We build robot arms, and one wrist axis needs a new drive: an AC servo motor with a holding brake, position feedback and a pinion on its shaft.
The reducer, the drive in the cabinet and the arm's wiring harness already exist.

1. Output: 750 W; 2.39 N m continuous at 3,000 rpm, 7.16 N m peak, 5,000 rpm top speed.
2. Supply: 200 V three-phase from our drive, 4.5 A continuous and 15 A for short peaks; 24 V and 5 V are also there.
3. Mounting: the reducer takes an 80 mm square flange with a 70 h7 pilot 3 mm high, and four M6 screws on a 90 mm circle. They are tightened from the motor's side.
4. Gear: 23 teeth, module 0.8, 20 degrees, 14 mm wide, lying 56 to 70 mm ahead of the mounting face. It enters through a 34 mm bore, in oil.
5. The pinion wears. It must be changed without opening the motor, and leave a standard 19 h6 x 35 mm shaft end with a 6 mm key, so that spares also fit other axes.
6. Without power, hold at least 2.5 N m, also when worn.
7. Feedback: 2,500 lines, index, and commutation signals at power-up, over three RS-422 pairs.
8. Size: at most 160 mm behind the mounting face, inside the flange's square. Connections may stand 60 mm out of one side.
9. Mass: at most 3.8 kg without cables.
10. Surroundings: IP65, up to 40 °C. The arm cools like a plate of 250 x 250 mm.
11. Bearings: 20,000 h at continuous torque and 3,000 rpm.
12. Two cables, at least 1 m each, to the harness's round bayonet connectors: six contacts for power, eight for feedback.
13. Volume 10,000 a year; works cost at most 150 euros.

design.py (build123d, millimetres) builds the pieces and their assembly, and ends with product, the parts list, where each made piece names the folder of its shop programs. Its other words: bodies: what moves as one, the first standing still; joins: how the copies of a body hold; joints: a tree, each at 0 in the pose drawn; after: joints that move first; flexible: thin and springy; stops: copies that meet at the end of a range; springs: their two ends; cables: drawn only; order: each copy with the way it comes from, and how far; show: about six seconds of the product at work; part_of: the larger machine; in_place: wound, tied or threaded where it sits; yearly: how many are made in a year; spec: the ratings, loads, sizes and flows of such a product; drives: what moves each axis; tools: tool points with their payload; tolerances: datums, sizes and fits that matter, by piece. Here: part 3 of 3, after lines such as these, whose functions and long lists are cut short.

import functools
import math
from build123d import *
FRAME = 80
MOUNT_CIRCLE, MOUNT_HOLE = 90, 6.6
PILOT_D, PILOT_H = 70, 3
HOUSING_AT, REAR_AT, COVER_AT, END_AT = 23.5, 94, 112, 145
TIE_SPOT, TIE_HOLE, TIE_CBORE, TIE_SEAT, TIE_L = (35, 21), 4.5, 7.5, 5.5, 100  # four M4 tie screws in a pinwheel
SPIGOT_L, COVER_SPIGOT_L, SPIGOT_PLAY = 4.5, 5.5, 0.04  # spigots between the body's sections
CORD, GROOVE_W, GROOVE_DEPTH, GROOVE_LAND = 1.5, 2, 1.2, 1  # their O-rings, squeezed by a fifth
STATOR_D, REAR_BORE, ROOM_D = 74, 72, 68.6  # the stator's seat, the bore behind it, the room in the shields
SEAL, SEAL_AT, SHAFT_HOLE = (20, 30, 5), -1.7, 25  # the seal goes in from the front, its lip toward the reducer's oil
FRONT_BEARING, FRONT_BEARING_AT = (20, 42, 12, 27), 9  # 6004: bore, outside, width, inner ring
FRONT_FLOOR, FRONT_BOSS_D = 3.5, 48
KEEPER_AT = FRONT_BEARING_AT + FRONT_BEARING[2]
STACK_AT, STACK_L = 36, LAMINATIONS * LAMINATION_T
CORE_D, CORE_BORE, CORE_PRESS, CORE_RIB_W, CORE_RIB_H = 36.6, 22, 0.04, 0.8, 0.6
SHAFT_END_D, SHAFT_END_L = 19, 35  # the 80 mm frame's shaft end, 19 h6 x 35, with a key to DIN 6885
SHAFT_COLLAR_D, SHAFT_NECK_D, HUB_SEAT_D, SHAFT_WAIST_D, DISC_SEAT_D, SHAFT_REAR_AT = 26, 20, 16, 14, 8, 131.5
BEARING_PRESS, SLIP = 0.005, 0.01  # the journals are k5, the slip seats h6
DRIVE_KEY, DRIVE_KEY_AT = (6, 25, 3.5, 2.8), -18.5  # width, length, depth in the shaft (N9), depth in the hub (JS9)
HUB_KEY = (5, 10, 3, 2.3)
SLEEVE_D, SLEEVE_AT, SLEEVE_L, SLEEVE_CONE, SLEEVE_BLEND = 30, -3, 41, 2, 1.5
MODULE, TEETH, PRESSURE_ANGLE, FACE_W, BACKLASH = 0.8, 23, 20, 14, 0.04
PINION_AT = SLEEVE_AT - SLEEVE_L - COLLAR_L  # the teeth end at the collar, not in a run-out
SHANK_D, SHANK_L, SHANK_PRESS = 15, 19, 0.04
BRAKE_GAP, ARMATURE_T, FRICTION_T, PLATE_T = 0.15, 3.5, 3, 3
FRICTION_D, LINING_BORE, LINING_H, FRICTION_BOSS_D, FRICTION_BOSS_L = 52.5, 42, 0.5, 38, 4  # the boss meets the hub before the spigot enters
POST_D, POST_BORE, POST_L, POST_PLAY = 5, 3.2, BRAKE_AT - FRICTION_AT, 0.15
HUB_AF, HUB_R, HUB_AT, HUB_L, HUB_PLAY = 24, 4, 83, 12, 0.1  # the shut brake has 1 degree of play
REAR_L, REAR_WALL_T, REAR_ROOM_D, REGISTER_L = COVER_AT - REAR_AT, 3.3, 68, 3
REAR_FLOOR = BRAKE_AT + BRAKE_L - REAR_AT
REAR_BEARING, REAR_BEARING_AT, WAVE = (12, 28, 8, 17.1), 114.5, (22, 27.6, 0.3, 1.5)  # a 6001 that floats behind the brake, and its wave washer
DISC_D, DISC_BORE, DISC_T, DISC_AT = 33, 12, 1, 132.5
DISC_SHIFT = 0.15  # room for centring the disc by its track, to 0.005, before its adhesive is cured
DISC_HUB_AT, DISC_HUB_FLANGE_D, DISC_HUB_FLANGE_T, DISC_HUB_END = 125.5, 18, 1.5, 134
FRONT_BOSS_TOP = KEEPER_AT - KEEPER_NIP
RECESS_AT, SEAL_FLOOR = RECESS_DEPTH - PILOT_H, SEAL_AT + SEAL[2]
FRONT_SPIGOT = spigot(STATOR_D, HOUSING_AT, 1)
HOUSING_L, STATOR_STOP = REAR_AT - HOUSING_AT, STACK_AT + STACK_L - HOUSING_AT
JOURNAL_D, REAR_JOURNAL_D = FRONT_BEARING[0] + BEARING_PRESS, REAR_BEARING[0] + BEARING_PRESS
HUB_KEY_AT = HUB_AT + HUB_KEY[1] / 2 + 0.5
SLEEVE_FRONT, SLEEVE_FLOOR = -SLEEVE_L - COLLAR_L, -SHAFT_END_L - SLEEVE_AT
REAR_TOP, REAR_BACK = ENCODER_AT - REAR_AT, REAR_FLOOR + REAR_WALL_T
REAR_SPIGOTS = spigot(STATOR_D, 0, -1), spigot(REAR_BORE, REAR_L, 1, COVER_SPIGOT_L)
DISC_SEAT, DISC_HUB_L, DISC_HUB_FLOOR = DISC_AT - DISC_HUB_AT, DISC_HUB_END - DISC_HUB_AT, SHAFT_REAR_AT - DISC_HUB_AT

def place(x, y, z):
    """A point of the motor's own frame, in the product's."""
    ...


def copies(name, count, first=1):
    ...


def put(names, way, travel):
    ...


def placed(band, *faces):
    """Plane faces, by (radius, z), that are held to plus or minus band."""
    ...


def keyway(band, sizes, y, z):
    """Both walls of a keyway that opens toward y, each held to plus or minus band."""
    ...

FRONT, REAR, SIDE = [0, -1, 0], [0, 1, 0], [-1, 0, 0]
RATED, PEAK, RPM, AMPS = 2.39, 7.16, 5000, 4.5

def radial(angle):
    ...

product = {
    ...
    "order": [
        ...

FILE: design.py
        {"group": "front end", "steps": [{"put": ["Front shield-1"]}, put("Clocking pin-1", REAR, 15), put("Housing O-ring-1", REAR, 10)]},
        {"put": ["@rotor"]},  # the motor is built round its rotor, so that the nest bears on the shaft and on neither bearing
        put("@front end", FRONT, 70),
        put(copies("Keeper screw, thread lock", 3), REAR, 15),
        put("@wound housing", REAR, 115),  # on a guide, against the magnets' pull
        put("@rear end", REAR, 50),  # the brake's plug goes ahead through the slot, and takes 24 V; the shaft is turned until the hub enters the disc
        put(copies("Tie screw, thread lock", 4), FRONT, TIE_L + 10),  # to 1.8 N m: when hot, their heads press the casting with 230 MPa of the 290 allowed
        put(["Rear bearing inner ring-1", "Rear bearing outer ring-1"], REAR, 25),  # pressed by its inner ring, with the shaft's front end on the anvil
        put("Wave washer-1", REAR, 15),
        put("Encoder base-1", REAR, 15),
        put(copies("Base screw, thread lock", 3), REAR, 20),
        put("Encoder lamp-1", REAR, 15),
        put("Disc hub-1", REAR, 15),
        put("Hub screw, thread lock-1", REAR, 15),
        put("Encoder disc-1", REAR, 15),  # centred by its track under a camera while the shaft turns, and then cured
        put("@encoder circuit", REAR, 10),
        put(copies("Board screw", 3), REAR, 12),
        put("Board plug-1", [1, 0, 0], 10),  # with direct current in the winding, the hub is now turned to the U signal's edge and clamped
        put("@feedback lead", REAR, 35),
        put(copies("Cover screw, thread lock", 4), REAR, 45),
        put("Warning sign-1", REAR, 10),
        put("Earth lug-1", SIDE, 10),
        put("Earth washer-1", SIDE, 10),
        put("Earth screw-1", SIDE, 10),
        put("Outlet gasket-1", SIDE, 10),
        put("@power lead", SIDE, 10),
        put(copies("Outlet screw, thread lock", 2), SIDE, 30),
        put("Shaft seal-1", FRONT, 45),  # over a thimble that covers the keyway
        put("Drive key-1", radial(90), 10),
        put("@adapter", FRONT, 40),
        put(copies("Set screw, thread lock", 2), radial(0), 10),
        {"put": ["Power plug-1", "Feedback plug-1"], "from": [0, 0, 1], "travel": 80},
        {"put": copies("Cable tie", 2), "in_place": "tied"},
    ],
    "show": [
        {"move": {"brake": BRAKE_GAP}, "seconds": 0.4},
        {"move": {"output": 720}, "seconds": 2.4},
        {"move": {"output": 630}, "seconds": 0.8},
        {"move": {"output": 0}, "seconds": 2},
        {"move": {"brake": 0}, "seconds": 0.4},
    ],
    "tolerances": {
        "Front shield": {"general": "ISO 2768-mK", "datums": [[FRAME / 2 - 2, 0, 0], [PILOT_D / 2, 0, -PILOT_H / 2]], "features": [
            {"at": [PILOT_D / 2, 0, -PILOT_H / 2], "size": "h7"},
            {"at": [FRONT_BEARING[1] / 2, 0, FRONT_BEARING_AT + FRONT_BEARING[2] / 2], "size": "H7", "position": 0.04, "ra": 0.8},
            {"at": [SEAL[1] / 2, 0, SEAL_FLOOR - 2], "size": "H8"},
            {"at": [FRONT_SPIGOT[0][0] / 2, 0, HOUSING_AT + GROOVE_LAND / 2], "size": "h7"},
            *placed(0.05, (FRAME / 2 - 1, HOUSING_AT)),
            *placed(0.02, (FRONT_BEARING[1] / 2 - 1, FRONT_BEARING_AT), (FRONT_BOSS_D / 2 - 1, FRONT_BOSS_TOP)),  # they set the keeper's nip
        ]},
        "Housing": {"general": "ISO 2768-mK", "datums": [[FRAME / 2 - 1, 0, 0], [STATOR_D / 2, 0, STATOR_STOP / 2]], "features": [
            {"at": [STATOR_D / 2, 0, STATOR_STOP / 2], "size": "JS6"},
            {"at": [STATOR_D / 2, 0, HOUSING_L - SPIGOT_L / 2], "size": "H7"},
            *placed(0.05, (FRAME / 2 - 1, HOUSING_L)),
        ]},
        "Rear shield": {"general": "ISO 2768-mK", "datums": [[FRAME / 2 - 1, 0, 0]], "features": [
            {"at": [REAR_BEARING[1] / 2, 0, REAR_BACK], "size": "H7", "position": 0.04, "ra": 0.8},
            {"at": [REAR_SPIGOTS[0][0][0] / 2, 0, -GROOVE_LAND / 2], "size": "h7"},
            {"at": [REAR_SPIGOTS[1][0][0] / 2, 0, REAR_L + GROOVE_LAND / 2], "size": "h8"},
            *placed(0.05, (REAR_BEARING[1] / 2 + 4, REAR_FLOOR), (REAR_BEARING[1] / 2 + 2, REAR_TOP)),
        ]},
        "End cover": {"general": "ISO 2768-mK", "datums": [[FRAME / 2 - 2, 0, 0]], "features": [{"at": [REAR_BORE / 2, 0, SPIGOT_L / 2], "size": "H8"}]},
        "Shaft": {"general": "ISO 2768-mK", "datums": [[0, SHAFT_COLLAR_D / 2 - 1, KEEPER_AT], [JOURNAL_D / 2, 0, KEEPER_AT - 5]], "features": [
            {"at": [JOURNAL_D / 2, 0, KEEPER_AT - 5], "size": [-0.003, 0.006], "ra": 0.4},  # 20 k5
            {"at": [REAR_JOURNAL_D / 2, 0, REAR_BEARING_AT + 5], "size": [-0.004, 0.004], "position": 0.02, "ra": 0.4},  # 12 k5
            {"at": [(SLIP - SHAFT_END_D) / 2, 0, DRIVE_KEY_AT], "size": [-0.003, SLIP], "position": 0.01, "ra": 0.8},  # 19 h6
            {"at": [(HUB_SEAT_D - SLIP) / 2, 0, HUB_KEY_AT], "size": [-0.001, SLIP]},  # 16 h6
            {"at": [(CORE_BORE + CORE_PRESS) / 2, 0, STACK_AT + STACK_L / 2], "size": "h5"},
            {"at": [(DISC_SEAT_D - SLIP) / 2, 0, SHAFT_REAR_AT - 2], "size": [0, 0.006], "position": 0.01},
            *keyway(0.02, DRIVE_KEY, SHAFT_END_D / 2 - 2, DRIVE_KEY_AT),  # one finish pass mills both walls, and the width is gauged
            *keyway(0.02, HUB_KEY, HUB_SEAT_D / 2 - 2, HUB_KEY_AT),
            *placed(0.05, (SHAFT_NECK_D / 2 - 1, HUB_AT), (SHAFT_WAIST_D / 2 - 0.4, REAR_BEARING_AT), (DISC_SEAT_D / 2 - 1, SHAFT_REAR_AT)),
        ]},
        "Sleeve": {"general": "ISO 2768-mK", "datums": [[SLEEVE_D / 2 - 2, 0, 0], [-SHAFT_END_D / 2, 0, SLEEVE_FLOOR / 2]], "features": [
            {"at": [-SHAFT_END_D / 2, 0, SLEEVE_FLOOR / 2], "size": "H6"},
            {"at": [SHANK_D / 2, 0, SLEEVE_FRONT + SHANK_L / 2], "size": "H6", "position": 0.02},
            *keyway(0.01, DRIVE_KEY, SHAFT_END_D / 2 + 1, SLEEVE_FLOOR / 2),  # broached
        ]},
        "Pinion": {"general": "ISO 2768-mK", "datums": [[SHANK_D / 2 + 0.3, 0, 0]],
                   "features": [{"at": [(SHANK_D + SHANK_PRESS) / 2, 0, SHANK_L / 2], "size": "js5"}]},
        "Brake hub": {"general": "ISO 2768-mK", "datums": [[HUB_SEAT_D / 2 + 2, 0, 0]], "features": [{"at": [HUB_SEAT_D / 2, 0, HUB_L / 2], "size": "H7"}]},
        "Disc hub": {"general": "ISO 2768-fH", "datums": [[DISC_SEAT_D / 2 - 1, 0, DISC_HUB_FLOOR], [DISC_SEAT_D / 2, 0, DISC_HUB_FLOOR / 2]], "features": [
            {"at": [DISC_SEAT_D / 2, 0, DISC_HUB_FLOOR / 2], "size": "H6"},
            {"at": [0, DISC_BORE / 2 - DISC_SHIFT, DISC_SEAT + DISC_T / 2], "size": "h9", "position": 0.05},
            *placed(0.02, (DISC_HUB_FLANGE_D / 2 - 1, DISC_SEAT)),
        ]},
        # Post, disc and armature set the brake's gap within 0.05.
        **{name: {"general": "ISO 2768-mK", "datums": [[r, 0, 0]], "features": placed(band, (r, z))} for name, r, z, band in (
            ("Brake post", POST_D / 2 - 0.4, POST_L, 0.02),
            ("Friction disc", FRICTION_D / 2 - 3, FRICTION_T, 0.02),
            ("Brake armature", FRICTION_D / 2 - 3, ARMATURE_T, 0.01),
        )},
    },
    "spec": {
        "grams": 3400,
        "volts": 200, "watts": 750, "ip": 65, "rpm": 3000,
        "mates": [["Front shield-1", f"PCD {MOUNT_CIRCLE}"]],
        "loads": [{"joint": "output", "newton_metres": PEAK}, {"on": "Pinion-1", "newtons": 850, "way": [0, 0, -1], "at": place(0, 0, PINION_AT - FACE_W / 2)}],
    },
}
